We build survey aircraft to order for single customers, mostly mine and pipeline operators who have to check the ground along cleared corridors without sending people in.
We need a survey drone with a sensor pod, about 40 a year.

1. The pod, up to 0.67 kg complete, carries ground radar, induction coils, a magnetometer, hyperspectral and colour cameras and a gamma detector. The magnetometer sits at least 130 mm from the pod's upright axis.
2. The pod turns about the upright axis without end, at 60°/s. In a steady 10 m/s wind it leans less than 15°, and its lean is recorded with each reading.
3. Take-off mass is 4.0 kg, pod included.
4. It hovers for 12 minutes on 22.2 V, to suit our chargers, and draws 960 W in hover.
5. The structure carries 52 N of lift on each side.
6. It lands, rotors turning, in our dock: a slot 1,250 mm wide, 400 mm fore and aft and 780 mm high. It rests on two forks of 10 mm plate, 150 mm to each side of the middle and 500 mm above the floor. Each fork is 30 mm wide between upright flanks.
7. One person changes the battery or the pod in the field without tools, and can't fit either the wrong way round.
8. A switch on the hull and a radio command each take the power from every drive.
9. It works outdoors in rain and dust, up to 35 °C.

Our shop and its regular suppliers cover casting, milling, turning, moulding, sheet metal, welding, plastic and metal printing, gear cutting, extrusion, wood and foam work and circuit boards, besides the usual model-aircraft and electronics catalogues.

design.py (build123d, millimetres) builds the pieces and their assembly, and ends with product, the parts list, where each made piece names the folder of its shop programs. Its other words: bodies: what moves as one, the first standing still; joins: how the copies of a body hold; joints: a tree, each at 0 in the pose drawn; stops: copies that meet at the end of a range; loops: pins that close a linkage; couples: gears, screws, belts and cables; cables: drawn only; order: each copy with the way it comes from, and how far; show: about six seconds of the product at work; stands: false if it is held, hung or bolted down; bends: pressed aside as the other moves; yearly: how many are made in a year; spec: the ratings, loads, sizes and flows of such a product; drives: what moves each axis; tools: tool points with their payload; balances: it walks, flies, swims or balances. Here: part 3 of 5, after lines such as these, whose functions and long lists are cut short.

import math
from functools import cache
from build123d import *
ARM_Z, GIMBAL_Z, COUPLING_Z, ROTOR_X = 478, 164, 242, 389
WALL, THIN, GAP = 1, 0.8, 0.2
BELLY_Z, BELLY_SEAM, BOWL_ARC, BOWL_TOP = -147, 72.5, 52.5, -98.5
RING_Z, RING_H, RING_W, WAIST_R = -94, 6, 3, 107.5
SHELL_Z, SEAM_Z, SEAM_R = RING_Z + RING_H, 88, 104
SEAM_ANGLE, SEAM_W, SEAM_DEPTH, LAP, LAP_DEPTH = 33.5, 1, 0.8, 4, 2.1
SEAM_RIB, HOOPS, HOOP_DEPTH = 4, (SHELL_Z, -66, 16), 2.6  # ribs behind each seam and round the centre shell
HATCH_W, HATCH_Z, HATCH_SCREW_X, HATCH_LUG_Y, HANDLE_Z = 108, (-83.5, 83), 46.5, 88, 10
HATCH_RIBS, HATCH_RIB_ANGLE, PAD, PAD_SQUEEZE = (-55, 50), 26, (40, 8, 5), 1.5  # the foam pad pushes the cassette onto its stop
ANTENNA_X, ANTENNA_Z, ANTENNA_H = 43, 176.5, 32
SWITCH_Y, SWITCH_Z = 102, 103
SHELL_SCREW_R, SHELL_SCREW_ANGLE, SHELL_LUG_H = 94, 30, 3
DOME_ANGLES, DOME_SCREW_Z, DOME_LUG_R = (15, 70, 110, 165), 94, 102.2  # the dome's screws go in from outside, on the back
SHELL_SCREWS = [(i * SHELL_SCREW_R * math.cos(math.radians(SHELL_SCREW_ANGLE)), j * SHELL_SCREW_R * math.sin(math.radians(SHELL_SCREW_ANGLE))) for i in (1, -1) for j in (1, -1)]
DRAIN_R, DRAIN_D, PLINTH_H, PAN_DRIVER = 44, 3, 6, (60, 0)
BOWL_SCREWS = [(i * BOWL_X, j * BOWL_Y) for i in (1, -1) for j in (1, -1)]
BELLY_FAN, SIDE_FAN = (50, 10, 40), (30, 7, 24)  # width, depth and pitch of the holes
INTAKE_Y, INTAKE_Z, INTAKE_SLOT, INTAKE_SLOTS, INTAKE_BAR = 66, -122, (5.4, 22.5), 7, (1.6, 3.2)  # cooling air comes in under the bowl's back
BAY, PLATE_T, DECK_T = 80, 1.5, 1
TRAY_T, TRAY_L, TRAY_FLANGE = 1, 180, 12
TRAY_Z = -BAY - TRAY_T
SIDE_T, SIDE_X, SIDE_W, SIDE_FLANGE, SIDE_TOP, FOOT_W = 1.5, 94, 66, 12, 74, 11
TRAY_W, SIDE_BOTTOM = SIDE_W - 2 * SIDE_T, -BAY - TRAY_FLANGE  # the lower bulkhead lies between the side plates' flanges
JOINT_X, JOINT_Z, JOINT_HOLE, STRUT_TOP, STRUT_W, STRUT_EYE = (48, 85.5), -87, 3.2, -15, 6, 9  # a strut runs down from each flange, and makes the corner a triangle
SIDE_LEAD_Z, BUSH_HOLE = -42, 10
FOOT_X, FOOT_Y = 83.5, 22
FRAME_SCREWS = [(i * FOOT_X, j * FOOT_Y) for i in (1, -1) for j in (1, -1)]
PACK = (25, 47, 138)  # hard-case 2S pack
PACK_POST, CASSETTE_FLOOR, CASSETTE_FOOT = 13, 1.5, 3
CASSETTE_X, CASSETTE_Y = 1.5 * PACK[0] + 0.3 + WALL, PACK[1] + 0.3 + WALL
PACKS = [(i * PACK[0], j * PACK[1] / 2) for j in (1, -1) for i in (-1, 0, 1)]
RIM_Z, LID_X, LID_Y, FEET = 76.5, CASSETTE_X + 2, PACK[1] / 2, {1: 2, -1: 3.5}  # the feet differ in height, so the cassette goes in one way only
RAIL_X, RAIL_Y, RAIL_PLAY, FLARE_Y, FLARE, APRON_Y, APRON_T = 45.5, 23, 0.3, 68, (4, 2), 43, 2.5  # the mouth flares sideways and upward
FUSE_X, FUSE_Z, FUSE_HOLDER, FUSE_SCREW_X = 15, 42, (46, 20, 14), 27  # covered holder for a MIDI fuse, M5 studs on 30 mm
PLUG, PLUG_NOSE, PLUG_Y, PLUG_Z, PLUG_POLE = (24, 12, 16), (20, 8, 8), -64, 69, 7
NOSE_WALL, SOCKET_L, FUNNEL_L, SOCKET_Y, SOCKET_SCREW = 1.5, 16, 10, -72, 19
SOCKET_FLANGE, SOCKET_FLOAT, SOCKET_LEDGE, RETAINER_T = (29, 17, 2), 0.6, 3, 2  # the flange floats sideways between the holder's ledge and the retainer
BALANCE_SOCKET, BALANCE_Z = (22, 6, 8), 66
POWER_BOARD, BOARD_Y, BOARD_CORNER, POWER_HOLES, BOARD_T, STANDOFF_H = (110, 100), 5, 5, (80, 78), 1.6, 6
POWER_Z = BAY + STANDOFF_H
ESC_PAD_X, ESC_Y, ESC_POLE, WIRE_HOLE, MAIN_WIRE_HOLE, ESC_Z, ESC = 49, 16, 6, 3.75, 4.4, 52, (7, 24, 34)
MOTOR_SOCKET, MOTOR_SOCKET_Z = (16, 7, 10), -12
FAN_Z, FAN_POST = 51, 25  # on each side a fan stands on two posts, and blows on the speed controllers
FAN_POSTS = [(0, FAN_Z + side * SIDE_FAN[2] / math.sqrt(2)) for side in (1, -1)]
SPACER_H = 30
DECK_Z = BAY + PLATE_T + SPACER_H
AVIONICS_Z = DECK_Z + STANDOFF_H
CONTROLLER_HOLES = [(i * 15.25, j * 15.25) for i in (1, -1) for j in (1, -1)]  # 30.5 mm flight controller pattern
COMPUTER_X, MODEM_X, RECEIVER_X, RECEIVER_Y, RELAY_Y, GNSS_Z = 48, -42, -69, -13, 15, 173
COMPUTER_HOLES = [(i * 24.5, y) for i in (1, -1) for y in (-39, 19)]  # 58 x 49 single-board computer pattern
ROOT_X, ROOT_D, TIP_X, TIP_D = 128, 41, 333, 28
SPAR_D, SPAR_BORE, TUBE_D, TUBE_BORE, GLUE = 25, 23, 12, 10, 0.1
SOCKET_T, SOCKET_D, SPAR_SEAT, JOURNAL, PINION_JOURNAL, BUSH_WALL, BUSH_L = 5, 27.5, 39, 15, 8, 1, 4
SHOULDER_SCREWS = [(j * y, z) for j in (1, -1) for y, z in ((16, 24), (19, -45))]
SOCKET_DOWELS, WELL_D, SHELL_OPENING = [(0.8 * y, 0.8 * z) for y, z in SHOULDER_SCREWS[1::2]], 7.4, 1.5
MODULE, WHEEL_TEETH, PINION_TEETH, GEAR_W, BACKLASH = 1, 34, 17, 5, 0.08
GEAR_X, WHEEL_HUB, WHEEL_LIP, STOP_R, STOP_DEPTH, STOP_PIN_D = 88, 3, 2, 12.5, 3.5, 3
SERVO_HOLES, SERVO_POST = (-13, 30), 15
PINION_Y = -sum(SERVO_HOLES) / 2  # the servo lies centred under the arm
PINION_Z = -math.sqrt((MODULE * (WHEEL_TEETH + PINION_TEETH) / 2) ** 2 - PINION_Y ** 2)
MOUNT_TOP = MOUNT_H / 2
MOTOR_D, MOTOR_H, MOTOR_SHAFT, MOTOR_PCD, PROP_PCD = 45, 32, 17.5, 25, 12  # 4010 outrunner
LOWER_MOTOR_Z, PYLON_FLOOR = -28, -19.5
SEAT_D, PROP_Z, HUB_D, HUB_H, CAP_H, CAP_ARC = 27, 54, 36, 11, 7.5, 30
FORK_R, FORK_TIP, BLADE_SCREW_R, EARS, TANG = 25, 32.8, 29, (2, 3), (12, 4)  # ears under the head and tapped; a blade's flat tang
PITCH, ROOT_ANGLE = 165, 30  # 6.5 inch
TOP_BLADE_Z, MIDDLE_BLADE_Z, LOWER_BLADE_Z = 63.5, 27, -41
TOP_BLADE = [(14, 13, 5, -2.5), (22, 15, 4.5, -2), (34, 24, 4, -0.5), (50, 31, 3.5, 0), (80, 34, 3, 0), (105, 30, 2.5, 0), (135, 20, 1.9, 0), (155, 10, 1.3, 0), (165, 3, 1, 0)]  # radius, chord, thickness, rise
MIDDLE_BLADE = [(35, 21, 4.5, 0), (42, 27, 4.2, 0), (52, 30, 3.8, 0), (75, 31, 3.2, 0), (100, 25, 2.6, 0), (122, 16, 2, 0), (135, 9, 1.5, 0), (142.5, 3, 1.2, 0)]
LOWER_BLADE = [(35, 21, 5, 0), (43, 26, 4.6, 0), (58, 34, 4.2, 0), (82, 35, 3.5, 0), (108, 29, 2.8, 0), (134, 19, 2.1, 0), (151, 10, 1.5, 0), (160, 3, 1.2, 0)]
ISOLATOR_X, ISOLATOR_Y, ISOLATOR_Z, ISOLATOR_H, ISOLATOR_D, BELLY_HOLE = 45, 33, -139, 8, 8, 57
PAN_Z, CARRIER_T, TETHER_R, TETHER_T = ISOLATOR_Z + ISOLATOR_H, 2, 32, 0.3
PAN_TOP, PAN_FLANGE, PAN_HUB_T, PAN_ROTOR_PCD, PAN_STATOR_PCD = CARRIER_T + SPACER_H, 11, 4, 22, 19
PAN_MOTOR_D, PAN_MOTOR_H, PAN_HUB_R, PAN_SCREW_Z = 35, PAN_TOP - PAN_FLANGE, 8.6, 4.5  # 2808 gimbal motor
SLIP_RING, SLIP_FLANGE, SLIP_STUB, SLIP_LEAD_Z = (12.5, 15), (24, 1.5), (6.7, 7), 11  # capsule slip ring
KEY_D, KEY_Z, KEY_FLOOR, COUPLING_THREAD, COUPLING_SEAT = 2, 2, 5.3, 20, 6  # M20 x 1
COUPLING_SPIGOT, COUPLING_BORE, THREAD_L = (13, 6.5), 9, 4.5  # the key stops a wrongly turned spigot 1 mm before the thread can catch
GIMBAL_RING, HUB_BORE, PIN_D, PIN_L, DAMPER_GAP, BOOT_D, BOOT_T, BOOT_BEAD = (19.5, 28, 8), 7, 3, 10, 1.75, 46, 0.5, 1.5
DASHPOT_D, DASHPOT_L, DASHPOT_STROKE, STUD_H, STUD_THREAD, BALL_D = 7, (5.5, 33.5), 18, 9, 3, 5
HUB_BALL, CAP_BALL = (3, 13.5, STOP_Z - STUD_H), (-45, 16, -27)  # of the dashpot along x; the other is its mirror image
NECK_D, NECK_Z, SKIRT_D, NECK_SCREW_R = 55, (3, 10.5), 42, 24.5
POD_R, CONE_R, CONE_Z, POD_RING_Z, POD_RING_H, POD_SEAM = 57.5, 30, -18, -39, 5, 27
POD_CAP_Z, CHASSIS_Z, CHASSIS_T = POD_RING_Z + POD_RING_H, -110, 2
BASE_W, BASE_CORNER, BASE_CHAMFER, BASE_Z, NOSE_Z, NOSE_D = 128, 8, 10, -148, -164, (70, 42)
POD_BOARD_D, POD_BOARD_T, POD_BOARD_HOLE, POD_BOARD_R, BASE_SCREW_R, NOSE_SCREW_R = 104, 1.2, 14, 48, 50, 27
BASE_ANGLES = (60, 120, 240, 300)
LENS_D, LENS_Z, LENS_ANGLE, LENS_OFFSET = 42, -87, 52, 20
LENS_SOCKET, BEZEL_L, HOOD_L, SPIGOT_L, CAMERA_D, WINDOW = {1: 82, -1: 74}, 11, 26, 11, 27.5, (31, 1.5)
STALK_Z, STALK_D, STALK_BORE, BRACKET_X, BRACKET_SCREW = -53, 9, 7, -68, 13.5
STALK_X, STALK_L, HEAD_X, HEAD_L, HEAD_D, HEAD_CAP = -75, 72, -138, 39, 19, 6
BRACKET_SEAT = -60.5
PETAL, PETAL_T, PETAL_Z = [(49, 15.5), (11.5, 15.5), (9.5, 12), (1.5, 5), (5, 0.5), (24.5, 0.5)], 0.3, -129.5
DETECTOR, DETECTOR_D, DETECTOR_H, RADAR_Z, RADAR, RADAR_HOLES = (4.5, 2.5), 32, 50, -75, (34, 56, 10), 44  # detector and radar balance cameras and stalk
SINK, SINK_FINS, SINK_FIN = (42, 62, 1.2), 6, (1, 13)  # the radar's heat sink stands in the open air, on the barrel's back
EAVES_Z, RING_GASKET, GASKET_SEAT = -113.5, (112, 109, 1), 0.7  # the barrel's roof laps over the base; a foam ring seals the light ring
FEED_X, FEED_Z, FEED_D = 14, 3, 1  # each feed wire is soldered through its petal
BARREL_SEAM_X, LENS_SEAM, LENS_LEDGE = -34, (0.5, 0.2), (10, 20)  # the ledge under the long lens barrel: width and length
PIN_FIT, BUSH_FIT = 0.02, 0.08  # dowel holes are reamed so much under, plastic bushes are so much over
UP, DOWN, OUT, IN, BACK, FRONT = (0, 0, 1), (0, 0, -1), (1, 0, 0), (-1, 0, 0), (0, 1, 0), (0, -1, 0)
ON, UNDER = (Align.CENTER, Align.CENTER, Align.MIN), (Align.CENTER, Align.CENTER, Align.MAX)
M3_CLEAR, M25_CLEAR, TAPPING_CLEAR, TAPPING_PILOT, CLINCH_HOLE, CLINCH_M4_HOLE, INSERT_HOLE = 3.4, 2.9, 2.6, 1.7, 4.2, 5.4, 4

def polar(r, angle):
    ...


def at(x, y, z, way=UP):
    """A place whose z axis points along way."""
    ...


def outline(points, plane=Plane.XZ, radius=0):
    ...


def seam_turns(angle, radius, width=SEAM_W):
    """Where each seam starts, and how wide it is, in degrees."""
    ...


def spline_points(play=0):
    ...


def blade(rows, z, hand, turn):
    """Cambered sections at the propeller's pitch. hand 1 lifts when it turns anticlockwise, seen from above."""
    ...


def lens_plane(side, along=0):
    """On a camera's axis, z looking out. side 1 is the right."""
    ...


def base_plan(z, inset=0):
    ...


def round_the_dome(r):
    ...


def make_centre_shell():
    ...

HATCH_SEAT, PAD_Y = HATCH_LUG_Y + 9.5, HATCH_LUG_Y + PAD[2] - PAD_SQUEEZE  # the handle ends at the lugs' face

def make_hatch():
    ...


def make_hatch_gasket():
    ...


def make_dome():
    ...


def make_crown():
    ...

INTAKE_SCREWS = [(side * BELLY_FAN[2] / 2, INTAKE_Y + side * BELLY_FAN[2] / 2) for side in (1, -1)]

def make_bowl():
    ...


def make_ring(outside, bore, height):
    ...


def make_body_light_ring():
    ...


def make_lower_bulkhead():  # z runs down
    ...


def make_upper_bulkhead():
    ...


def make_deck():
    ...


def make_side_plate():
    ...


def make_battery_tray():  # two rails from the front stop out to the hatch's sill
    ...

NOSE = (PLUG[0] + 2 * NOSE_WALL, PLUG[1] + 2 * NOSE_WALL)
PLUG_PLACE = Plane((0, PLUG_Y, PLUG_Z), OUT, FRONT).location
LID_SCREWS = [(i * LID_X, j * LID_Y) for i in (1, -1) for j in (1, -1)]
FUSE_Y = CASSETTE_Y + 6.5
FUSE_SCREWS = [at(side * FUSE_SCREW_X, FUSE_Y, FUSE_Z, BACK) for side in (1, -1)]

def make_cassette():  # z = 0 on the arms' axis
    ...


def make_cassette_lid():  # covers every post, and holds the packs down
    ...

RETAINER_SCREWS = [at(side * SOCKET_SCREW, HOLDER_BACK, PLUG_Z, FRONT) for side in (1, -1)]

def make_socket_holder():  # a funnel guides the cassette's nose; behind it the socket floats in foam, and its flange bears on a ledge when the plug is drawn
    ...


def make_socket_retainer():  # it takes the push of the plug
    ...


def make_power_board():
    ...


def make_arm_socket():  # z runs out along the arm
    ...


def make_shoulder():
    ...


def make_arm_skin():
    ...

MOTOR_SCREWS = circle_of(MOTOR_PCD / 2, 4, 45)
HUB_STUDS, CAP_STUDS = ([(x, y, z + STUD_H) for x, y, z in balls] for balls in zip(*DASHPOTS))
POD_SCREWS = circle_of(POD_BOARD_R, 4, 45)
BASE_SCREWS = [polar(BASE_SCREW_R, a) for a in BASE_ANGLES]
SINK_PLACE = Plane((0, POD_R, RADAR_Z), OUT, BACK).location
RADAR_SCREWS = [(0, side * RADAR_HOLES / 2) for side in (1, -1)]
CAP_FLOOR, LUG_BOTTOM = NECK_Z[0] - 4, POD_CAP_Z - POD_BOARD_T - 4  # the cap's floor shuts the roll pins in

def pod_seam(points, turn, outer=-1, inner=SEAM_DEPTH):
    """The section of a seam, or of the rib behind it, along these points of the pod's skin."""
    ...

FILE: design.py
@cache
def make_pod_cap():
    with BuildPart() as bosses:  # for the dashpots
        with Locations(*CAP_STUDS):
            Cylinder(3.5, STUD_H + 2, align=ON)
        revolve(outline([(0, NECK_Z[0]), (CONE_R - WALL, NECK_Z[0]), (POD_R - WALL, CONE_Z), (0, CONE_Z)]), Axis.Z, mode=Mode.INTERSECT)
    with BuildPart() as cap:
        revolve(outline([(SKIRT_D / 2 + 0.15, NECK_Z[0]), (CONE_R, NECK_Z[0]), (POD_R, CONE_Z), (POD_R, POD_CAP_Z), (POD_R - 2, POD_CAP_Z), (POD_R - WALL, POD_CAP_Z + 2), (POD_R - WALL, CONE_Z - 1),
                         (CONE_R + 1, NECK_Z[0] - 2.5), (CONE_R - 2.5, NECK_Z[0] - 2.5), (CONE_R - 2.5, CAP_FLOOR), (SKIRT_D / 2 + 0.15, CAP_FLOOR)]), Axis.Z)
        for angle in range(45, 360, 90):  # posts for board and barrel
            extrude(outline([(POD_BOARD_R, POD_CAP_Z + 1), (POD_R - WALL / 2, POD_CAP_Z + 1), (POD_R - WALL / 2, CONE_Z - 0.5), (POD_BOARD_R, CONE_Z + 6.5)], Plane.XZ.rotated((0, 0, angle))), 0.8, both=True)
        with Locations((0, 0, POD_CAP_Z)), Locations(*POD_SCREWS):
            Cylinder(2.8, 10, align=ON)
            Cylinder(TAPPING_PILOT / 2, 8.5, align=ON, mode=Mode.SUBTRACT)
        for turn, sweep in seam_turns(POD_SEAM, POD_R, SEAM_RIB):
            revolve(pod_seam([(POD_R - 1, CONE_Z), (POD_R, CONE_Z - 1), (POD_R, POD_CAP_Z + 0.5)], turn, WALL / 2, WALL + SEAM_DEPTH), Axis.Z, sweep)
        for turn, sweep in seam_turns(POD_SEAM, POD_R):
            revolve(pod_seam([(CONE_R, NECK_Z[0]), (POD_R, CONE_Z), (POD_R, POD_CAP_Z + 1)], turn), Axis.Z, sweep, mode=Mode.SUBTRACT)
        with Locations((0, 0, NECK_Z[0])), PolarLocations(NECK_SCREW_R, 4, 45):
            Hole(TAPPING_CLEAR / 2, NECK_Z[0] - CAP_FLOOR)
        add(bosses)
        with Locations(*CAP_STUDS):
            Cylinder(1.75, 4.5, align=ON, mode=Mode.SUBTRACT)
    return cap.part


def make_pod_light_ring():
    return make_ring(2 * POD_R, 2 * (POD_R - RING_W), POD_RING_H)


@cache
def make_pod_board():
    with BuildPart() as board:
        with BuildSketch():
            Circle(POD_BOARD_D / 2)
            Circle(POD_BOARD_HOLE / 2, mode=Mode.SUBTRACT)
            with Locations(*POD_SCREWS):
                Circle(1.35, mode=Mode.SUBTRACT)
        extrude(amount=POD_BOARD_T)
    return board.part


@cache
def make_pod_barrel():
    inner, lip, seam = POD_R - WALL, POD_R - RING_W - GAP, make_ring(LENS_D + 2, LENS_D - 2 * LENS_SEAM[1], LENS_SEAM[0])
    with BuildPart() as barrel:
        with Locations((0, 0, CHASSIS_Z)):
            Cylinder(POD_R, POD_RING_Z - CHASSIS_Z, align=ON)
        for side, length in LENS_SOCKET.items():
            with Locations(lens_plane(side, length)):
                Cylinder(LENS_D / 2, length - 25, align=UNDER)
        with Locations(lens_plane(1, LENS_SOCKET[1])):
            Box(LENS_LEDGE[0], LENS_Z - CHASSIS_Z, LENS_LEDGE[1], align=(Align.CENTER, Align.MAX, Align.MAX))
        with Locations((0, 0, POD_RING_Z)):
            Cylinder(lip, 1, align=ON)
        extrude(base_plan(EAVES_Z), CHASSIS_Z - EAVES_Z, dir=UP)  # roof and eaves of the base
        extrude(base_plan(EAVES_Z, THIN), CHASSIS_Z - THIN - EAVES_Z, dir=UP, mode=Mode.SUBTRACT)
        with Locations(SINK_PLACE):  # a flat seat for the heat sink
            Box(*SINK[:2], RADAR[2], align=UNDER)
        revolve(outline([(0, EAVES_Z), (inner, EAVES_Z), (inner, POD_RING_Z - 3), (lip - 1, POD_RING_Z - 1.2), (lip - 1, POD_RING_Z + 1), (0, POD_RING_Z + 1)]), Axis.Z, mode=Mode.SUBTRACT)
        with Locations(SINK_PLACE):
            Box(RADAR[0] + 2 * GAP, RADAR[1] + 2 * GAP, RADAR[2], align=UNDER, mode=Mode.SUBTRACT)
        with Locations((0, 0, POD_RING_Z - GASKET_SEAT)):
            add(make_ring(RING_GASKET[0] + GAP, 2 * lip, GASKET_SEAT), mode=Mode.SUBTRACT)
        for side, length in LENS_SOCKET.items():
            with Locations(lens_plane(side, length)):
                Cylinder(LENS_D / 2 - WALL, length - 25, align=UNDER, mode=Mode.SUBTRACT)
            with Locations(lens_plane(side, length - SPIGOT_L / 2).location * at(LENS_D / 2, 0, 0, OUT)):
                Cylinder(TAPPING_CLEAR / 2, 5, mode=Mode.SUBTRACT)
        for turn, sweep in seam_turns(POD_SEAM, POD_R, SEAM_RIB):
            revolve(pod_seam([(POD_R, POD_RING_Z - 0.5), (POD_R, CHASSIS_Z + 7)], turn, WALL / 2, WALL + SEAM_DEPTH), Axis.Z, sweep)
        for turn, sweep in seam_turns(POD_SEAM, POD_R):
            revolve(pod_seam([(POD_R, POD_RING_Z + 1), (POD_R, CHASSIS_Z + 9)], turn), Axis.Z, sweep, mode=Mode.SUBTRACT)
        revolve(pod_seam([(POD_R, POD_RING_Z - 1), (POD_R, CHASSIS_Z + 9)], 180 + math.degrees(math.acos(-BARREL_SEAM_X / POD_R)), inner=WALL - THIN), Axis.Z, 1, mode=Mode.SUBTRACT)
        with Locations(lens_plane(1, LENS_SOCKET[1] - 9)):  # a ring seam, and a notch at the root of the long lens barrel
            add(seam, mode=Mode.SUBTRACT)
        with Locations(lens_plane(1, LENS_SOCKET[1] - 18).location * Pos(-LENS_D / 2, 0, 0)):
            Box(2 * LENS_SEAM[1], 6, 6, mode=Mode.SUBTRACT)
        with Locations((0, 0, LUG_BOTTOM)), PolarLocations(POD_BOARD_R, 4, 45):  # lugs
            Cylinder(3, 4, align=ON)
            Box(lip - POD_BOARD_R - 0.2, 4, 3, align=(Align.MIN, Align.CENTER, Align.MIN))
            Cylinder(TAPPING_CLEAR / 2, 4, align=ON, mode=Mode.SUBTRACT)
        for angle in BASE_ANGLES:
            with Locations(Location((*polar(BASE_SCREW_R, angle), CHASSIS_Z), angle)):
                Cylinder(2.8, 8, align=ON)
                Box(POD_R - BASE_SCREW_R - WALL / 2, 3, 8, align=(Align.MIN, Align.CENTER, Align.MIN))
                Cylinder(TAPPING_PILOT / 2, 7, align=ON, mode=Mode.SUBTRACT)
        revolve(pod_seam([(POD_R, STALK_Z + 11), (POD_R, STALK_Z - 11)], 180 - 20, WALL / 2, 2.5), Axis.Z, 40)  # doubler behind the stalk
        with Locations(*[at(-POD_R + 2.5, side * BRACKET_SCREW, STALK_Z, OUT) for side in (1, -1)]):
            Cylinder(2.8, 6, align=ON)
            Cylinder(TAPPING_PILOT / 2, 14, mode=Mode.SUBTRACT)
        with Locations(at(-POD_R, 0, STALK_Z, OUT)):
            Cylinder(3, 8, mode=Mode.SUBTRACT)
    return barrel.part


DETECTOR_SCREWS = [(DETECTOR[0] + side * 10, DETECTOR[1]) for side in (1, -1)]
FIN_PITCH, CHASSIS_ARM = (SINK[0] - SINK_FIN[0]) / (SINK_FINS - 1), 10


@cache
def make_heat_sink():
    with BuildPart() as sink:
        Box(*SINK, align=ON)
        with Locations((0, 0, SINK[2])), GridLocations(FIN_PITCH, 0, SINK_FINS, 1):
            Box(SINK_FIN[0], SINK[1], SINK_FIN[1], align=ON)
        with Locations(*RADAR_SCREWS):
            Hole(M3_CLEAR / 2)
    return sink.part


@cache
def make_pod_chassis():
    with BuildPart() as chassis:
        with BuildSketch():
            for screw in BASE_SCREWS:
                SlotCenterPoint([(a + b) / 2 for a, b in zip(DETECTOR, screw)], screw, CHASSIS_ARM)
            with Locations(DETECTOR):
                Circle(DETECTOR_D / 2)
            with Locations(*BASE_SCREWS):
                Circle(TAPPING_CLEAR / 2, mode=Mode.SUBTRACT)
            with Locations(*DETECTOR_SCREWS):
                Circle(M3_CLEAR / 2, mode=Mode.SUBTRACT)
        extrude(amount=CHASSIS_T)
    return chassis.part


BASE_TOP = CHASSIS_Z - CHASSIS_T


def base_front(inset):
    half, cut, bottom = BASE_W / 2 - inset + 0.5, BASE_CHAMFER - 0.6 * inset + 0.5, BASE_Z + inset
    return outline([(half, BASE_TOP + 1), (half, bottom, cut), (-half, bottom, cut), (-half, BASE_TOP + 1)])

@cache
def make_pod_base():
    step = EAVES_Z - GAP
    with BuildPart() as room:
        extrude(base_plan(BASE_Z, THIN), step - WALL - BASE_Z, dir=UP)
        extrude(base_front(WALL), BASE_W, both=True, mode=Mode.INTERSECT)
    with BuildPart() as base:
        extrude(base_plan(BASE_Z), step - BASE_Z, dir=UP)
        extrude(base_front(0), BASE_W, both=True, mode=Mode.INTERSECT)
        extrude(base_plan(step, THIN + GAP), CHASSIS_Z - THIN - GAP - step, dir=UP)  # an upstand behind the barrel's eaves
        extrude(base_plan(step - WALL, 2 * THIN + GAP), CHASSIS_Z - step + WALL, dir=UP, mode=Mode.SUBTRACT)
        add(room, mode=Mode.SUBTRACT)
        with Locations((0, 0, BASE_TOP)), Locations(*BASE_SCREWS):  # screw wells
            Cylinder(3.6, BASE_TOP - BASE_Z - WALL / 2, align=UNDER)
            Cylinder(TAPPING_CLEAR / 2, 6, mode=Mode.SUBTRACT)
        with Locations((0, 0, BASE_TOP - 2)), Locations(*BASE_SCREWS):
            Cylinder(2.6, BASE_TOP - BASE_Z, align=UNDER, mode=Mode.SUBTRACT)
        with Locations((0, 0, BASE_Z)):
            Cylinder(21, 6, mode=Mode.SUBTRACT)
            with PolarLocations(NOSE_SCREW_R, 3, 90):
                Cylinder(TAPPING_CLEAR / 2, 6, mode=Mode.SUBTRACT)
            with GridLocations(BASE_W - 2 * BASE_CHAMFER - 8, BASE_W - 2 * BASE_CORNER, 2, 2):  # drains outside the coils
                Cylinder(DRAIN_D / 2, 6, mode=Mode.SUBTRACT)
        for way in (FRONT, BACK):  # the feed boss between the petals
            with BuildSketch(Plane((0, way[1] * BASE_W / 2, PETAL_Z), z_dir=way)):
                RegularPolygon(3.6, 4)
            extrude(amount=1.2)
            with Locations(*[at(side * FEED_X, way[1] * BASE_W / 2, PETAL_Z + high * FEED_Z, way) for side in (1, -1) for high in (1, -1)]):  # feed holes
                Cylinder(1.1, 4, mode=Mode.SUBTRACT)
    return base.part


@cache
def make_petal():
    with BuildPart() as petal:
        extrude(outline(PETAL, Plane.XY), PETAL_T, dir=UP)
        with Locations((FEED_X, FEED_Z)):
            Hole(FEED_D / 2)
    return petal.part


@cache
def make_pod_nose():
    top, tip = NOSE_D[0] / 2, NOSE_D[1] / 2
    with BuildPart() as nose:
        revolve(outline([(0, NOSE_Z), (tip, NOSE_Z, 1), (top, BASE_Z), (top - 1.6, BASE_Z), (tip - 0.5, NOSE_Z + WALL), (0, NOSE_Z + WALL)]), Axis.Z)
        with Locations((0, 0, BASE_Z)), PolarLocations(NOSE_SCREW_R, 3, 90):
            Cylinder(2.6, 6, align=UNDER)
            Cylinder(TAPPING_PILOT / 2, 6, align=UNDER, mode=Mode.SUBTRACT)
        with Locations((0, 0, NOSE_Z)), GridLocations(14, 0, 2, 1):  # the rangefinder looks out here
            Cylinder(5.5, 4, mode=Mode.SUBTRACT)
        with Locations((0, 0, NOSE_Z)), GridLocations(0, NOSE_D[1] - 3 * DRAIN_D, 1, 2):  # drains
            Cylinder(DRAIN_D / 2, 4, mode=Mode.SUBTRACT)
    return nose.part


SPIGOT_R, WINDOW_SINK = LENS_D / 2 - WALL - 0.15, 2.5


def lens_bore(length):
    """From the front: a flare, the window's seat, a lip, and the camera's seat."""
    seat = length - WINDOW_SINK - WINDOW[1]
    return [(WINDOW[0] / 2 + 2.5, length), (WINDOW[0] / 2 + GLUE, length - WINDOW_SINK + 0.5), (WINDOW[0] / 2 + GLUE, seat), (CAMERA_D / 2 - 2, seat), (CAMERA_D / 2 - 2, seat - 1.5), (CAMERA_D / 2 + GLUE, seat - 1.5), (CAMERA_D / 2 + GLUE, -SPIGOT_L, 0.4)]


def ring_groove(d, z, width, depth):
    return outline([(d / 2 - depth, z), (d / 2 + 1, z), (d / 2 + 1, z + width), (d / 2 - depth, z + width)])


BEZEL_GROOVE, FERRULE_GROOVE = (5.5, 0.5, 0.4), (10, 0.5, 0.4)  # place, width and depth
LENS_BEZEL = [(SPIGOT_R, -SPIGOT_L, 0.6), (SPIGOT_R, 0), (LENS_D / 2, 0, 0.4), (LENS_D / 2, BEZEL_L, 0.8), *lens_bore(BEZEL_L)[:-1], (CAMERA_D / 2 + GLUE, -2), (SPIGOT_R - 3, -2), (SPIGOT_R - 3, -SPIGOT_L, 0.4)]


@cache
def make_lens_bezel():
    with BuildPart() as bezel:
        revolve(outline(LENS_BEZEL), Axis.Z)
        revolve(ring_groove(LENS_D, *BEZEL_GROOVE), Axis.Z, mode=Mode.SUBTRACT)
        with Locations(at(0, 0, -SPIGOT_L / 2, OUT)):
            Cylinder(TAPPING_PILOT / 2, LENS_D, align=ON, mode=Mode.SUBTRACT)
    return bezel.part


@cache
def make_lens_hood():
    with BuildPart() as hood:
        revolve(outline([(0, -SPIGOT_L), (SPIGOT_R, -SPIGOT_L, 0.6), (SPIGOT_R, 0), (LENS_D / 2, 0, 0.4), (LENS_D / 2, HOOD_L / 2, 0.4), (0, HOOD_L / 2)]), Axis.Z)
        for z, side, corner in ((HOOD_L / 2, LENS_D - 1, 19), (HOOD_L, LENS_D - 4, 12)):
            with BuildSketch(Plane.XY.offset(z)):
                RectangleRounded(side, side, corner)
        loft()
        revolve(outline([(0, -SPIGOT_L), (0, HOOD_L), (WINDOW[0] / 2 + 2, HOOD_L), *[p[:2] for p in lens_bore(HOOD_L)[1:]]]), Axis.Z, mode=Mode.SUBTRACT)
        revolve(outline([(0, -3), (SPIGOT_R - 1.2, -3), (SPIGOT_R - 1.2, 1), (LENS_D / 2 - 1.5, 2), (LENS_D / 2 - 1.5, HOOD_L / 2), (LENS_D / 2 - 3, HOOD_L / 2 + 5), (0, HOOD_L / 2 + 5)]), Axis.Z, mode=Mode.SUBTRACT)
        with BuildSketch(Plane.XY.offset(1.2 - SPIGOT_L)):  # the spigot is hollow but for its screw's boss
            Circle(SPIGOT_R - 1.2)
            Rectangle(LENS_D, 5.6, align=(Align.MIN, Align.CENTER), mode=Mode.SUBTRACT)
        extrude(amount=SPIGOT_L - 3, mode=Mode.SUBTRACT)
        with Locations(at(0, 0, -SPIGOT_L / 2, OUT)):
            Cylinder(TAPPING_PILOT / 2, LENS_D, align=ON, mode=Mode.SUBTRACT)
    return hood.part


@cache
def make_stalk_bracket():
    with BuildPart() as bracket:
        with BuildSketch(Plane.YZ.offset(BRACKET_X + 6)):
            with Locations((0, STALK_Z)):
                RectangleRounded(36, 25, 4)
        extrude(amount=12)
        with BuildSketch(Plane.YZ.offset(BRACKET_X)):
            with Locations((0, STALK_Z)):
                RectangleRounded(20, 25, 4)
        extrude(amount=6)
        chamfer(bracket.faces().sort_by(Axis.X)[0].edges(), 1.2)
        with Locations((BRACKET_X + 3, 0, STALK_Z + 8.5)), GridLocations(0, 20, 1, 2):  # a slot in each flank
            Box(4, 2, 2, mode=Mode.SUBTRACT)
        Cylinder(POD_R, 4 * POD_R, mode=Mode.SUBTRACT)
        with Locations(at(BRACKET_X, 0, STALK_Z, OUT)):
            Cylinder(5 + GLUE, 7.5, align=ON, mode=Mode.SUBTRACT)
            Cylinder(3, 20, align=ON, mode=Mode.SUBTRACT)
        with Locations(*[at(BRACKET_SEAT, side * BRACKET_SCREW, STALK_Z, IN) for side in (1, -1)]):
            Cylinder(2.4, 10, align=ON, mode=Mode.SUBTRACT)
            Cylinder(TAPPING_CLEAR / 2, 12, mode=Mode.SUBTRACT)
    return bracket.part


STALK_SEAT, FERRULE_NECK = (STALK_D + GLUE) / 2, BRACKET_X - STALK_X
STALK_FERRULE = [(3, -7), (5, -7, 0.4), (5, 0), (7.5, 0), (7.5, FERRULE_NECK), (8.5, FERRULE_NECK, 0.5), (8.5, 21, 0.5), (6.5, 21), (6.5, 23.5, 0.4), (STALK_SEAT, 23.5, 0.3), (STALK_SEAT, FERRULE_NECK), (3, FERRULE_NECK)]
HEAD_SEAT = HEAD_X - STALK_X + STALK_L
STALK_HEAD = [(STALK_SEAT, 0), (6.2, 0, 0.3), (6.2, 10), (HEAD_D / 2, 10, 1), (HEAD_D / 2, 22.6), (HEAD_D / 2 - 0.4, 22.6), (HEAD_D / 2 - 0.4, 23.4), (HEAD_D / 2, 23.4), (HEAD_D / 2, HEAD_L, 0.4),
              (7, HEAD_L, 0.3), (7, 12), (STALK_BORE / 2, 12), (STALK_BORE / 2, HEAD_SEAT), (STALK_SEAT, HEAD_SEAT)]
STALK_CAP = [(0, -3), (7 - GLUE / 2, -3, 0.3), (7 - GLUE / 2, 0), (HEAD_D / 2 - 0.5, 0), (HEAD_D / 2 - 0.5, HEAD_CAP, 2), (0, HEAD_CAP)]


def make_turned(profile):
    with BuildPart() as piece:
        revolve(outline(profile), Axis.Z)
    return piece.part


def make_stalk_ferrule():
    with BuildPart() as ferrule:
        revolve(outline(STALK_FERRULE), Axis.Z)
        revolve(ring_groove(2 * STALK_FERRULE[5][0], *FERRULE_GROOVE), Axis.Z, mode=Mode.SUBTRACT)
    return ferrule.part


def make_stalk_head():
    return make_turned(STALK_HEAD)


def make_stalk_cap():
    return make_turned(STALK_CAP)


# ================================================================ bought parts
@cache
def make_screw(kind, d, length):
    head, high, key = {("cap", 2.5): (4.5, 2.5, 2), ("cap", 3): (5.5, 3, 2.5), ("cap", 4): (7, 4, 3), ("button", 3): (5.7, 1.65, 2),
                       ("tapping", 2.2): (4.2, 1.8, 1.3), ("tapping", 2.9): (5.5, 2.4, 1.8)}[kind, d]
    point = [(0.2, -length), (d / 2, 0.8 * d - length)] if kind == "tapping" else [(d / 2, -length, 0.12 * d)]
    crown = [(head / 2, high, 0.1 * d)] if kind == "cap" else [(head / 2, 0.2 * high), (0.44 * head, 0.55 * high), (0.28 * head, high)]
    with BuildPart() as screw:
        revolve(outline([(0, -length), *point, (d / 2, 0), (head / 2, 0), *crown, (0, high)]), Axis.Z)
        with BuildSketch(Plane.XY.offset(high)):
            RegularPolygon(key / 2, 6, major_radius=False)
        extrude(amount=-0.55 * high, mode=Mode.SUBTRACT)
    return screw.part


@cache
def make_thumb_screw():  # its waist, by which it stays in the hatch, is left out
    reach = HATCH_SEAT - HATCH_LUG_Y + 4
    return make_turned([(0, -reach), (1.5, -reach, 0.3), (1.5, 0), (4.5, 0, 0.3), (4.5, 7, 0.8), (0, 7)])


@cache
def make_dowel(d, length):
    return make_turned([(0, 0), (d / 2, 0, 0.1 * d), (d / 2, length, 0.1 * d), (0, length)])


@cache
def make_hexagon(flats, bore, height, stud=0):
    with BuildPart() as nut:
        with BuildSketch():
            RegularPolygon(flats / 2, 6, major_radius=False)
        extrude(amount=height)
        with Locations((0, 0, height)):
            Hole(bore / 2, 8 if stud else height)
        if stud:
            Cylinder(bore / 2, stud, align=UNDER)
    return nut.part


@cache
def make_clinch_nut(d=3):
    hole, body, high = {3: (CLINCH_HOLE, 6.3, 1.5), 4: (CLINCH_M4_HOLE, 7.9, 2)}[d]
    return make_turned([(d / 2, -0.9), (hole / 2, -0.9), (hole / 2, 0), (body / 2, 0), (body / 2, high), (d / 2, high)])


@cache
def make_cable_bush(hole, length, wall=0.9):  # its barbs are left out
    r = (hole + BUSH_FIT) / 2
    return make_turned([(r - wall, -length), (r, -length, 0.3), (r, 0), (r + 0.8, 0), (r + 0.8, 1), (r - wall, 1, 0.5)])


def make_plain_bush(journal):  # its bore as it is after pressing
    return make_ring(journal + 2 * BUSH_WALL + BUSH_FIT, journal + 0.05, BUSH_L)


@cache
def make_insert(d=3, length=4):
    return make_turned([(d / 2, -length), (d / 2 + 0.5, -length), (d / 2 + 0.5, 0), (d / 2, 0)])


@cache
def make_bearing_ring(size, inner):
    bore, outside, width = size
    race = bore + 0.32 * (outside - bore)
    seat, track = (bore / 2, race / 2) if inner else (outside / 2, race / 2 + 0.05)
    return make_turned([(seat, 0, 0.3), (track, 0), (track, width), (seat, width, 0.3)])


@cache
def make_o_ring(bore, cord):
    with BuildPart() as ring:
        Torus((bore + cord) / 2, cord / 2)
    return ring.part


@cache
def make_isolator():
    with BuildPart() as isolator:
        r = ISOLATOR_D / 2
        revolve(outline([(0, -4), (1.5, -4), (1.5, 0), (r, 0), (r, 1.5), (r - 0.8, ISOLATOR_H / 2), (r, ISOLATOR_H - 1.5), (r, ISOLATOR_H), (1.5, ISOLATOR_H), (1.5, ISOLATOR_H - 4.5), (0, ISOLATOR_H - 4.5)]), Axis.Z)
    return isolator.part


STACK_Z, STACK_H, STATOR_R, MOTOR_BEARINGS = 12, 10, 20, (5, 21)
MOTOR_LEADS = [(6, -3.2), (7, 0), (6, 3.2)]


@cache
def make_motor_stator():
    with BuildPart() as stator:
        revolve(outline([(4.5, 0), (16, 0), (16, 5), (6.5, 5), (6.5, 25), (4.5, 25)]), Axis.Z)
        with BuildSketch(Plane.XY.offset(STACK_Z)):  # twelve laminated teeth
            Circle(STATOR_R)
            Circle(STATOR_R - 1.2, mode=Mode.SUBTRACT)
            with PolarLocations(STATOR_R, 12, 15):
                Rectangle(5, 1.8, mode=Mode.SUBTRACT)
            with PolarLocations(14, 12):
                Rectangle(10, 2.4)
            Circle(10)
            Circle(6, mode=Mode.SUBTRACT)
        extrude(amount=STACK_H)
        with Locations(*MOTOR_SCREWS):
            Cylinder(1.5, 5, align=ON, mode=Mode.SUBTRACT)
        with Locations(*MOTOR_LEADS):
            Cylinder(1, 1.5, align=UNDER)
    return stator.part


@cache
def make_motor_windings():
    with BuildPart() as windings:
        for k in range(12):
            with BuildSketch(Plane.YZ.rotated((0, 0, 30 * k)).offset(11.5)):
                with Locations((0, STACK_Z + STACK_H / 2)):
                    RectangleRounded(5.8, STACK_H + 4, 2)
                    Rectangle(2.4, STACK_H, mode=Mode.SUBTRACT)
            extrude(amount=6.8)
        with BuildSketch(Plane.XY.offset(STACK_Z - 2.5)):
            Circle(13)
            Circle(11, mode=Mode.SUBTRACT)
        extrude(amount=1.5)
    return windings.part


@cache
def make_motor_bell():
    r = MOTOR_D / 2
    with BuildPart() as bell:
        revolve(outline([(0, 1), (3.5, 1), (3.5, 4.9), (1.98, 4.9), (1.98, 25.1), (3, 25.1), (3, 27), (9, 27), (9, 29.5), (r - 3, 28), (r - 1, 26), (r - 1, 6.5), (r, 6.5), (r, 27.5), (r - 3, 30.5),
                         (12, MOTOR_H), (2, MOTOR_H), (2, MOTOR_H + MOTOR_SHAFT, 0.3), (0, MOTOR_H + MOTOR_SHAFT)]), Axis.Z)
        with BuildSketch(Plane.XY.offset(STACK_Z - 0.5)):  # fourteen magnets
            with PolarLocations(STATOR_R + 1.05, 14):
                Rectangle(1.5, 7)
        extrude(amount=STACK_H + 1)
        with Locations((0, 0, MOTOR_H)):
            with PolarLocations(15, 6):
                Hole(4, 6)
            with PolarLocations(PROP_PCD / 2, 4):
                Hole(1.5, 6)
    return bell.part


@cache
def make_propeller(hand):
    with BuildPart() as propeller:
        revolve(outline([(2.02, 0), (HUB_D / 2, 0, 1.5), (HUB_D / 2, HUB_H, 0.4), (2.02, HUB_H)]), Axis.Z)
        for turn in (0, 180):
            loft(blade(TOP_BLADE, TOP_BLADE_Z - PROP_Z, hand, turn))
        with GridLocations(PROP_PCD, 0, 2, 1):
            Hole(1.6)
    return propeller.part


@cache
def make_blade(level, hand):  # z = 0 in the middle of its tang, whose square end lies on the fork's floor
    rows = {"upper": MIDDLE_BLADE, "lower": LOWER_BLADE}[level]
    root = rows[0][0]
    with BuildPart() as one_blade:
        loft(blade(rows, 0, hand, 0))
        for radius, size, turn in ((root - 0.5, TANG, 0), (root + 14, (9, 1.6), hand * ROOT_ANGLE)):
            with BuildSketch(Plane.YZ.offset(radius)):
                Rectangle(*size, turn)
        loft()
        with Locations((FORK_R + 0.05, 0, 0)):
            Box(root - 0.5 - FORK_R - 0.05, *TANG, align=(Align.MIN, Align.CENTER, Align.CENTER))
        with Locations((BLADE_SCREW_R, 0, 0)):
            Hole(1.52)
    return one_blade.part


SERVO_FACE = GEAR_X - 2
SERVO_TABS = SIDE_X - SERVO_POST - SERVO_FACE


@cache
def make_servo():  # z along the output, 0 on the case's top; 35.5 x 15 x 29
    middle = sum(SERVO_HOLES) / 2
    with BuildPart() as servo:
        with Locations((middle, 0, 0)):
            Box(35.5, 15, 29, align=UNDER)
        fillet(servo.edges().filter_by(Axis.Z), 1.5)
        with Locations((middle, 0, SERVO_TABS)):
            Box(49, 14, 2, align=UNDER)
        with Locations(*[(x, 0, SERVO_TABS) for x in SERVO_HOLES]):
            Hole(M3_CLEAR / 2, 3)
        Hole(3.03, 6)
    return servo.part


@cache
def make_servo_output():
    with BuildPart() as output:
        revolve(outline([(0, -5.9), (3, -5.9), (3, 0.1), (4, 0.1), (4, 2), (0, 2)]), Axis.Z)
        extrude(outline(spline_points(-0.02), Plane.XY.offset(2)), GEAR_W - 0.2, dir=UP)
        with Locations((0, 0, GEAR_W + 2)):
            Hole(1.5, 7)
    return output.part


@cache
def make_pan_stator():  # z = 0 on the rotor's face
    with BuildPart() as stator:
        r = PAN_MOTOR_D / 2
        revolve(outline([(4.55, 5.2), (14, 5.2), (14, 13.2), (7, 13.2), (7, 15), (r, 15), (r, PAN_MOTOR_H, 0.5), (4.55, PAN_MOTOR_H)]), Axis.Z)
        with Locations((0, 0, PAN_MOTOR_H)), PolarLocations(PAN_STATOR_PCD / 2, 4, 45):
            Hole(1.25, 5.5)
    return stator.part


@cache
def make_pan_rotor():
    with BuildPart() as rotor:
        r = PAN_MOTOR_D / 2
        revolve(outline([(3.5, -1.5), (4.47, -1.5), (4.47, 0), (r, 0, 1), (r, 14.5), (14.3, 14.5), (14.3, 5), (4.5, 5), (4.5, PAN_MOTOR_H - 0.5), (3.5, PAN_MOTOR_H - 0.5)]), Axis.Z)
        with PolarLocations(PAN_ROTOR_PCD / 2, 4, 45):
            Hole(1.25, 5)
    return rotor.part


@cache
def make_slip_ring():  # z = 0 under its flange
    with BuildPart() as ring:
        revolve(outline([(SLIP_STUB[0] / 2 + GLUE, 0), (SLIP_FLANGE[0] / 2, 0), (SLIP_FLANGE[0] / 2, SLIP_FLANGE[1]), (SLIP_RING[0] / 2, SLIP_FLANGE[1]), (SLIP_RING[0] / 2, SLIP_RING[1], 0.5),
                         (0, SLIP_RING[1]), (0, SLIP_RING[1] - 1), (SLIP_STUB[0] / 2 + GLUE, SLIP_RING[1] - 1)]), Axis.Z)
        with PolarLocations(PAN_STATOR_PCD / 2, 4, 45):
            Hole(M25_CLEAR / 2)
    return ring.part


@cache
def make_fan(size, hole):  # it blows along z
    width, depth, pitch = size
    with BuildPart() as fan:
        with BuildSketch():
            RectangleRounded(width, width, 3)
            Circle(width / 2 - 1, mode=Mode.SUBTRACT)
            with GridLocations(pitch, pitch, 2, 2):
                Circle(hole / 2, mode=Mode.SUBTRACT)
            Circle(0.22 * width)
        extrude(amount=depth)
        with Locations((0, 0, depth)), PolarLocations(0, 2):
            Box(width - 1, 1.5, 1, align=UNDER)
        with PolarLocations(0.3 * width, 7), Locations((0, 0, depth / 2 - 0.5)):
            Box(0.26 * width, 0.7 * depth, 0.8, rotation=(35, 0, 0))
    return fan.part


@cache
def make_module(length, width, height):
    """A cased electronic module."""
    with BuildPart() as module:
        Box(length, width, height, align=ON)
        fillet(module.edges().filter_by(Axis.Z), 1.5)
    return module.part


@cache
def make_speed_controller():
    with BuildPart() as controller:
        add(make_module(ESC[1], ESC[2], ESC[0] - 1.5))
        with Locations((0, 0, ESC[0] - 1.5)):
            with Locations(*[(x, 12) for x in (-ESC_POLE, 0, ESC_POLE)]):
                Box(4, 5, 1.5, align=ON)
            with Locations((0, MOTOR_SOCKET_Z)):  # the motor's keyed plug sits here
                Box(*MOTOR_SOCKET, align=ON)
            with GridLocations(7, 7, 3, 2):
                Box(5, 6, 1, align=ON)
    return controller.part


@cache
def make_pack():
    with BuildPart() as pack:
        add(make_module(*PACK))
        with Locations((0, 0, PACK[2])), GridLocations(0, 2 * PACK_POST, 1, 2):
            Cylinder(3, 8, align=ON)
    return pack.part


@cache
def make_fuse_holder():  # z = 0 on its base; studs, lugs and fuse lie under its cover
    with BuildPart() as holder:
        add(make_module(*FUSE_HOLDER))
        Box(2 * FUSE_SCREW_X + 6, 8, 2, align=ON)
        with GridLocations(2 * FUSE_SCREW_X, 0, 2, 1):
            Hole(TAPPING_CLEAR / 2)
    return holder.part


@cache
def make_battery_plug():  # z along the way it plugs in
    with BuildPart() as plug:
        Box(*PLUG, align=UNDER)
        Box(*PLUG_NOSE, align=ON)
        chamfer(plug.faces().sort_by(Axis.Z)[-1].edges(), 0.8)
    return plug.part


@cache
def make_battery_socket():  # z as on its plug
    with BuildPart() as socket:
        Box(*PLUG[:2], SOCKET_L, align=ON)
        with Locations((0, 0, SOCKET_L)):
            Box(*SOCKET_FLANGE, align=UNDER)
        Box(PLUG_NOSE[0] + 0.2, PLUG_NOSE[1] + 0.2, PLUG_NOSE[2] + 0.2, align=ON, mode=Mode.SUBTRACT)
        chamfer(socket.faces().sort_by(Axis.Z)[0].inner_wires()[0].edges(), 0.8)
    return socket.part


@cache
def make_socket_cushion():  # it only centres the socket
    with BuildPart() as cushion:
        Box(NOSE[0] + 2 * RAIL_PLAY, NOSE[1] + 2 * RAIL_PLAY, SOCKET_L - SOCKET_FLANGE[2] - SOCKET_LEDGE - 2, align=ON)
        Box(*PLUG[:2], SOCKET_L, align=ON, mode=Mode.SUBTRACT)
    return cushion.part


@cache
def make_flight_controller():
    with BuildPart() as controller:
        add(make_module(38, 38, BOARD_T))
        with Locations((0, 0, BOARD_T)):
            Box(16, 16, 6, align=ON)
            with PolarLocations(16, 4):
                Box(5, 18, 4.5, align=ON)
        with Locations(*CONTROLLER_HOLES):
            Hole(1.6)
    return controller.part


@cache
def make_computer():
    with BuildPart() as computer:
        add(make_module(56, 85, BOARD_T))
        with Locations((0, 0, BOARD_T)):
            with Locations((0, 33)), GridLocations(18, 0, 3, 1):
                Box(15, 19, 14, align=ON)
            with Locations((2, -12)):
                Box(22, 22, 8, align=ON)
            with Locations((-24.5, -10)):
                Box(5, 50, 8, align=ON)
        with Locations(*COMPUTER_HOLES):
            Hole(1.35)
    return computer.part


@cache
def make_antenna():
    return make_turned([(0, -9), (3.175, -9), (3.175, 0), (5, 0), (5, 5), (3.8, 9), (2.8, 13), (2.4, ANTENNA_H, 1.2), (0, ANTENNA_H)])


@cache
def make_switch():
    return make_turned([(0, -18), (5, -18), (5, -12), (6, -12), (6, 0), (7.5, 0), (7.5, 1.5, 0.5), (4.5, 1.5), (4.5, 3, 0.5), (0, 3)])


@cache
def make_lamp():
    with BuildPart() as lamp:
        Cylinder(1.5, 5.1, align=ON)
        fillet(lamp.edges().sort_by(Axis.Z)[-1], 1.4)
        Cylinder(1.9, 1, align=ON)
        Box(3, 0.5, 4, align=UNDER)
    return lamp.part


@cache
def make_boom_connector(male):  # the socket's strain relief lines the whole bore of the foot
    r, relief = 4.47, COUPLING_SPIGOT[1] + COUPLING_SEAT
    return make_turned([(0, -3), (3.2, -3, 0.3), (3.2, 0), (r, 0), (r, COUPLING_SEAT), (0, COUPLING_SEAT)] if male else [(0, -relief), (r, -relief), (r, 0), (3.25, 0), (3.25, -3.2), (0, -3.2)])


@cache
def make_window():
    with BuildPart() as window:
        Cylinder(WINDOW[0] / 2, WINDOW[1], align=ON)
    return window.part


@cache
def make_camera(lens, body):  # z = 0 at the front of the lens
    with BuildPart() as camera:
        revolve(outline([(0, -lens), (CAMERA_D / 2, -lens), (CAMERA_D / 2, 0, 0.4), (12, 0), (9, -2), (5, -0.8), (0, -0.4)]), Axis.Z)
        with Locations((0, 0, -lens)):
            Box(24, 24, body, align=UNDER)
    return camera.part


@cache
def make_detector():
    with BuildPart() as detector:
        Cylinder(DETECTOR_D / 2, DETECTOR_H, align=ON)
        chamfer(detector.edges().filter_by(GeomType.CIRCLE), 1)
        with GridLocations(20, 0, 2, 1):
            Hole(1.5, 5)
    return detector.part


@cache
def make_radar():
    with BuildPart() as radar:
        add(make_module(*RADAR))
        with Locations((0, 0, RADAR[2])), Locations(*RADAR_SCREWS):
            Hole(1.5, 6)
    return radar.part


DASHPOT_SPAN, PISTON_X, PISTON_L = math.dist(HUB_BALL, CAP_BALL), 16, 3


@cache
def make_dashpot(rod):  # x from the cap's ball to the hub's
    eye, bore, (back, front) = DASHPOT_SPAN * rod, DASHPOT_D / 2 - 0.7, DASHPOT_L
    first, last, shoulder = PISTON_X - DASHPOT_STROKE / 2, PISTON_X + PISTON_L + DASHPOT_STROKE / 2, front + DASHPOT_STROKE / 2 + 0.5
    section = ([(PISTON_X, 0), (PISTON_X, bore - 0.05), (PISTON_X + PISTON_L, bore - 0.05), (PISTON_X + PISTON_L, 1), (shoulder, 1), (shoulder, 1.6), (eye - 3, 1.1), (eye - 3, 0)] if rod else
               [(3, 0), (3, 1.1), (back, 1.6), (back, DASHPOT_D / 2, 0.5), (front, DASHPOT_D / 2, 0.5), (front, 1.03), (last, 1.03), (last, bore), (first, bore), (first, 0)])
    with BuildPart() as half:
        revolve(outline(section, Plane.XY), Axis.X)
        with Locations((eye, 0, 0)):
            Cylinder(BALL_D / 2 + 1.2, 2.4)
            Sphere(BALL_D / 2 + 0.03, mode=Mode.SUBTRACT)
    return half.part


@cache
def make_ball_stud():
    with BuildPart() as stud:
        with BuildSketch():
            RegularPolygon(2.5, 6, major_radius=False)
        extrude(amount=STUD_H - BALL_D)
        Cylinder(1.1, STUD_H, align=ON)
        Cylinder(1.25, STUD_THREAD, align=UNDER)
        with Locations((0, 0, STUD_H)):
            Sphere(BALL_D / 2)
    return stud.part


# ================================================================ places
CAPSULE, POD, COUPLING = Pos(0, 0, ARM_Z), Pos(0, 0, GIMBAL_Z), Pos(0, 0, COUPLING_Z)
ARMS = [CAPSULE, CAPSULE * Rot(0, 0, 180)]  # right, left
NACELLES = [arm * Pos(ROTOR_X, 0, 0) for arm in ARMS]
HANDS = [(1, -1), (-1, 1)]  # upper and lower rotor of each side; 1 turns anticlockwise from above
MOTORS = [nacelle * place for nacelle in NACELLES for place in (Pos(0, 0, MOUNT_TOP), Pos(0, 0, LOWER_MOTOR_Z) * Rot(180, 0, 0))]
blade_places = lambda side, z: [NACELLES[side] * Pos(0, 0, z) * Rot(0, 0, turn) for turn in (0, 180)]
PAN_DRIVE, SLIP_Z = CAPSULE * Pos(0, 0, PAN_Z), PAN_TOP + TETHER_T
along_arm = lambda x, z=0: Plane.YZ.offset(x).location * Pos(0, z, 0)
on_pinion = lambda x: along_arm(x, PINION_Z) * Pos(PINION_Y, 0, 0)
along_stalk = lambda x: POD * at(x, 0, STALK_Z, IN)
along_dashpot = lambda hub, cap: POD * Plane(cap, Vector(hub) - Vector(cap), (Vector(hub) - Vector(cap)).cross(Vector(UP).cross(Vector(hub) - Vector(cap)))).location
LENSES = {side: POD * lens_plane(side, length).location for side, length in LENS_SOCKET.items()}
WINDOW_Z = {1: HOOD_L - WINDOW_SINK - WINDOW[1], -1: BEZEL_L - WINDOW_SINK - WINDOW[1]}
CAMERAS = {1: (38, 26), -1: (22, 14)}  # length of lens and body
PETALS = [POD * Rot(0, 0, turn) * Plane((0, -BASE_W / 2 - PETAL_T * (side != high), PETAL_Z), (side, 0, 0), (0, -side * high, 0)).location for turn in (0, 180) for side in (1, -1) for high in (1, -1)]
TRANSMIT_COIL, BUCKING_COIL, RECEIVE_COIL, RANGEFINDER = (112.4, 107.4, 5), (78, 75, 2), (72, 66, 4), (35, 18, 13)
DRIVER_Z, COIL_Z, STRIP_R = BELLY_Z + WALL + PLINTH_H, BASE_TOP - 9, WAIST_R - RING_W - 1.8
on_the_joints = lambda y, way: [arm * at(x, j * y, JOINT_Z, (0, j * way, 0)) for j in (1, -1) for arm in ARMS for x in JOINT_X]
screw_m3 = lambda: make_screw("button", 3, 6)
tapping = lambda length: make_screw("tapping", 2.2, length)

if __name__ == "__main__":
    assembly = Compound(children=[
        CAPSULE * Pos(0, 0, -BAY) * Rot(180, 0, 0) * make_lower_bulkhead(),  # Lower bulkhead-1
        CAPSULE * Pos(0, 0, BAY) * make_upper_bulkhead(),  # Upper bulkhead-1
        *[arm * Plane((SIDE_X, 0, 0), FRONT, IN).location * make_side_plate() for arm in ARMS],  # Side plate
        *[arm * at(FOOT_X, j * FOOT_Y, BAY - SIDE_T, DOWN) * make_clinch_nut() for arm in ARMS for j in (1, -1)],  # Side plate nut
        *[arm * at(SIDE_X - SIDE_T, y, z, IN) * make_clinch_nut(4) for arm in ARMS for y, z in SHOULDER_SCREWS],  # Shoulder nut
        *[arm * at(SIDE_X - SIDE_T, 0, SIDE_LEAD_Z, IN) * make_cable_bush(BUSH_HOLE, SIDE_T) for arm in ARMS],  # Side cable bush
        *[arm * at(SIDE_X, y, z, IN) * make_ring(CLINCH_HOLE, 3, FAN_POST) for arm in ARMS for y, z in FAN_POSTS],  # Fan standoff
        *[arm * at(SIDE_X - FAN_POST - SIDE_FAN[1], 0, FAN_Z, OUT) * Rot(0, 0, 45) * make_fan(SIDE_FAN, 3.2) for arm in ARMS],  # Side fan
        *[arm * at(SIDE_X - FAN_POST - SIDE_FAN[1], y, z, IN) * make_screw("button", 3, 12) for arm in ARMS for y, z in FAN_POSTS],  # Side fan screw
        *[CAPSULE * Pos(x, y, -BAY) * make_clinch_nut() for x, y in BOWL_SCREWS],  # Bowl nut
        *[spot * make_clinch_nut() for spot in on_the_joints(TRAY_W / 2 - TRAY_T, -1)],  # Frame nut
        *[spot * screw_m3() for spot in on_the_joints(SIDE_W / 2, 1)],  # Frame screw
        *[CAPSULE * Pos(x, y, BAY + PLATE_T) * make_hexagon(5, 3, SPACER_H, 6) for x, y in FRAME_SCREWS],  # Deck spacer
        CAPSULE * Pos(0, 0, DECK_Z) * make_deck(),  # Deck-1
        *[CAPSULE * Pos(x, y, DECK_Z + DECK_T) * screw_m3() for x, y in FRAME_SCREWS],  # Deck screw
        CAPSULE * make_centre_shell(),  # Centre shell-1
        *[CAPSULE * at(x, y, BAY, DOWN) * make_clinch_nut() for x, y in SHELL_SCREWS],  # Shell nut
        *[CAPSULE * Pos(x, y, BAY + PLATE_T + SHELL_LUG_H) * screw_m3() for x, y in SHELL_SCREWS],  # Shell screw
        CAPSULE * make_hatch(),  # Hatch-1
        CAPSULE * make_hatch_gasket(),  # Hatch gasket-1
        CAPSULE * Plane((0, PAD_Y, HANDLE_Z), OUT, FRONT).location * make_module(*PAD),  # Hatch pad-1

        *[CAPSULE * at(side * HATCH_SCREW_X, HATCH_LUG_Y, HANDLE_Z, BACK) * make_insert() for side in (1, -1)],  # Hatch insert
        *[CAPSULE * at(side * HATCH_SCREW_X, HATCH_SEAT, HANDLE_Z, BACK) * make_thumb_screw() for side in (1, -1)],  # Hatch screw
        CAPSULE * make_dome(),  # Dome-1
        CAPSULE * make_crown(),  # Crown-1
        *[CAPSULE * spot * make_insert() for spot in round_the_dome(DOME_LUG_R)],  # Dome insert
        *[CAPSULE * spot * screw_m3() for spot in round_the_dome(SEAM_R)],  # Dome screw
        *[CAPSULE * Pos(side * ANTENNA_X, 0, ANTENNA_Z) * make_antenna() for side in (1, -1)],  # Antenna
        *[CAPSULE * at(side * ANTENNA_X, 0, ANTENNA_Z - 4, DOWN) * make_hexagon(8, 6.35, 2) for side in (1, -1)],  # Antenna nut
        CAPSULE * at(0, 0, GNSS_Z, DOWN) * make_module(32, 32, 9),  # Satellite receiver-1
        CAPSULE * at(0, SWITCH_Y + 2, SWITCH_Z, BACK) * make_switch(),  # Arming switch-1
        CAPSULE * at(0, SWITCH_Y - 3, SWITCH_Z, FRONT) * make_hexagon(14, 12, 2),  # Switch nut-1
        CAPSULE * make_bowl(),  # Bowl-1
        CAPSULE * Pos(0, 0, RING_Z) * make_body_light_ring(),  # Body light ring-1
        CAPSULE * Pos(0, 0, RING_Z + 1) * make_ring(2 * STRIP_R + 2.4, 2 * STRIP_R + 0.1, 4),  # Light strip-1
        *[CAPSULE * at(x, y, TRAY_Z - 2, DOWN) * screw_m3() for x, y in BOWL_SCREWS],  # Bowl screw
        CAPSULE * Pos(0, INTAKE_Y, INTAKE_Z) * make_fan(BELLY_FAN, M3_CLEAR),  # Belly fan-1
        *[CAPSULE * Pos(x, y, INTAKE_Z + BELLY_FAN[1]) * make_screw("tapping", 2.9, 16) for x, y in INTAKE_SCREWS],  # Belly fan screw

        CAPSULE * Pos(0, 0, -BAY) * make_battery_tray(),  # Battery tray-1
        *[arm * at(RAIL_X, j * RAIL_Y, TRAY_Z, DOWN) * tapping(6.5) for arm in ARMS for j in (1, -1)],  # Tray screw
        CAPSULE * make_cassette(),  # Cassette-1
        *[CAPSULE * Pos(x, y, -BAY + CASSETTE_FLOOR) * make_pack() for x, y in PACKS],  # Battery pack
        CAPSULE * make_cassette_lid(),  # Cassette lid-1
        *[CAPSULE * Pos(x, y, RIM_Z + THIN) * tapping(9.5) for x, y in LID_SCREWS],  # Lid screw
        CAPSULE * Plane((0, FUSE_Y, FUSE_Z), OUT, BACK).location * make_fuse_holder(),  # Main fuse-1
        *[CAPSULE * spot * Pos(0, 0, 2) * tapping(6.5) for spot in FUSE_SCREWS],  # Fuse screw
        CAPSULE * Plane((0, CASSETTE_Y, BALANCE_Z), OUT, BACK).location * make_module(*BALANCE_SOCKET),  # Balance socket-1
        CAPSULE * PLUG_PLACE * make_battery_plug(),  # Battery plug-1
        CAPSULE * PLUG_PLACE * make_battery_socket(),  # Battery socket-1
        CAPSULE * PLUG_PLACE * Pos(0, 0, 2) * make_socket_cushion(),  # Socket cushion-1
        CAPSULE * make_socket_holder(),  # Socket holder-1
        CAPSULE * PLUG_PLACE * Pos(0, 0, SOCKET_L + GAP) * make_socket_retainer(),  # Socket retainer-1
        *[CAPSULE * spot * Pos(0, 0, RETAINER_T) * tapping(9.5) for spot in RETAINER_SCREWS],  # Retainer screw
        *[CAPSULE * Pos(side * SOCKET_SCREW, SOCKET_Y, BAY) * make_insert() for side in (1, -1)],  # Socket insert
        *[CAPSULE * Pos(side * SOCKET_SCREW, SOCKET_Y, BAY + PLATE_T) * screw_m3() for side in (1, -1)],  # Socket screw
        CAPSULE * Pos(0, 0, POWER_Z) * make_power_board(),  # Power board-1
        *[CAPSULE * Pos(0, 0, BAY) * spot * make_ring(CLINCH_HOLE, 3, STANDOFF_H) for spot in GridLocations(*POWER_HOLES, 2, 2)],  # Board standoff
        *[CAPSULE * Pos(0, 0, POWER_Z + BOARD_T) * spot * screw_m3() for spot in GridLocations(*POWER_HOLES, 2, 2)],  # Board screw
        *[arm * Plane((SIDE_X - SIDE_T, j * ESC_Y, ESC_Z), FRONT, IN).location * make_speed_controller() for arm in ARMS for j in (1, -1)],  # Speed controller
        CAPSULE * Pos(0, 0, AVIONICS_Z) * make_flight_controller(),  # Flight controller-1
        *[CAPSULE * Pos(x, y, DECK_Z) * make_ring(CLINCH_HOLE, 3, STANDOFF_H) for x, y in CONTROLLER_HOLES],  # Controller standoff
        *[CAPSULE * Pos(x, y, AVIONICS_Z + BOARD_T) * screw_m3() for x, y in CONTROLLER_HOLES],  # Controller screw
        CAPSULE * Pos(COMPUTER_X, 0, AVIONICS_Z) * make_computer(),  # Computer-1
        *[CAPSULE * Pos(COMPUTER_X + x, y, DECK_Z) * make_ring(CLINCH_HOLE, 2.5, STANDOFF_H) for x, y in COMPUTER_HOLES],  # Computer standoff
        *[CAPSULE * Pos(COMPUTER_X + x, y, AVIONICS_Z + BOARD_T) * make_screw("cap", 2.5, 6) for x, y in COMPUTER_HOLES],  # Computer screw
        CAPSULE * Pos(MODEM_X, 0, DECK_Z + DECK_T) * make_module(32, 52, 8),  # Modem-1
        CAPSULE * Pos(RECEIVER_X, RECEIVER_Y, DECK_Z + DECK_T) * make_module(14, 24, 6),  # Radio receiver-1
        CAPSULE * Pos(RECEIVER_X, RELAY_Y, DECK_Z + DECK_T) * make_module(14, 20, 9),  # Radio relay-1

        *[arm * along_arm(SIDE_X) * make_arm_socket() for arm in ARMS],  # Arm socket
        *[arm * at(SIDE_X + SOCKET_T, y, z, OUT) * make_screw("cap", 4, 10) for arm in ARMS for y, z in SHOULDER_SCREWS],  # Shoulder screw, thread lock
        *[arm * at(SIDE_X - SIDE_T, y, z, OUT) * make_dowel(PIN_D, 6) for arm in ARMS for y, z in SOCKET_DOWELS],  # Socket dowel
        *[arm * along_arm(SIDE_X) * make_plain_bush(JOURNAL) for arm in ARMS],  # Root bush
        *[arm * on_pinion(SIDE_X) * make_plain_bush(PINION_JOURNAL) for arm in ARMS],  # Pinion bush
        *[arm * along_arm(SIDE_X + SOCKET_T) * make_ring(SPAR_D, SPAR_BORE, TIP_X - SIDE_X - SOCKET_T) for arm in ARMS],  # Spar
        *[arm * make_shoulder() for arm in ARMS],  # Shoulder
        *[arm * make_arm_skin() for arm in ARMS],  # Arm skin
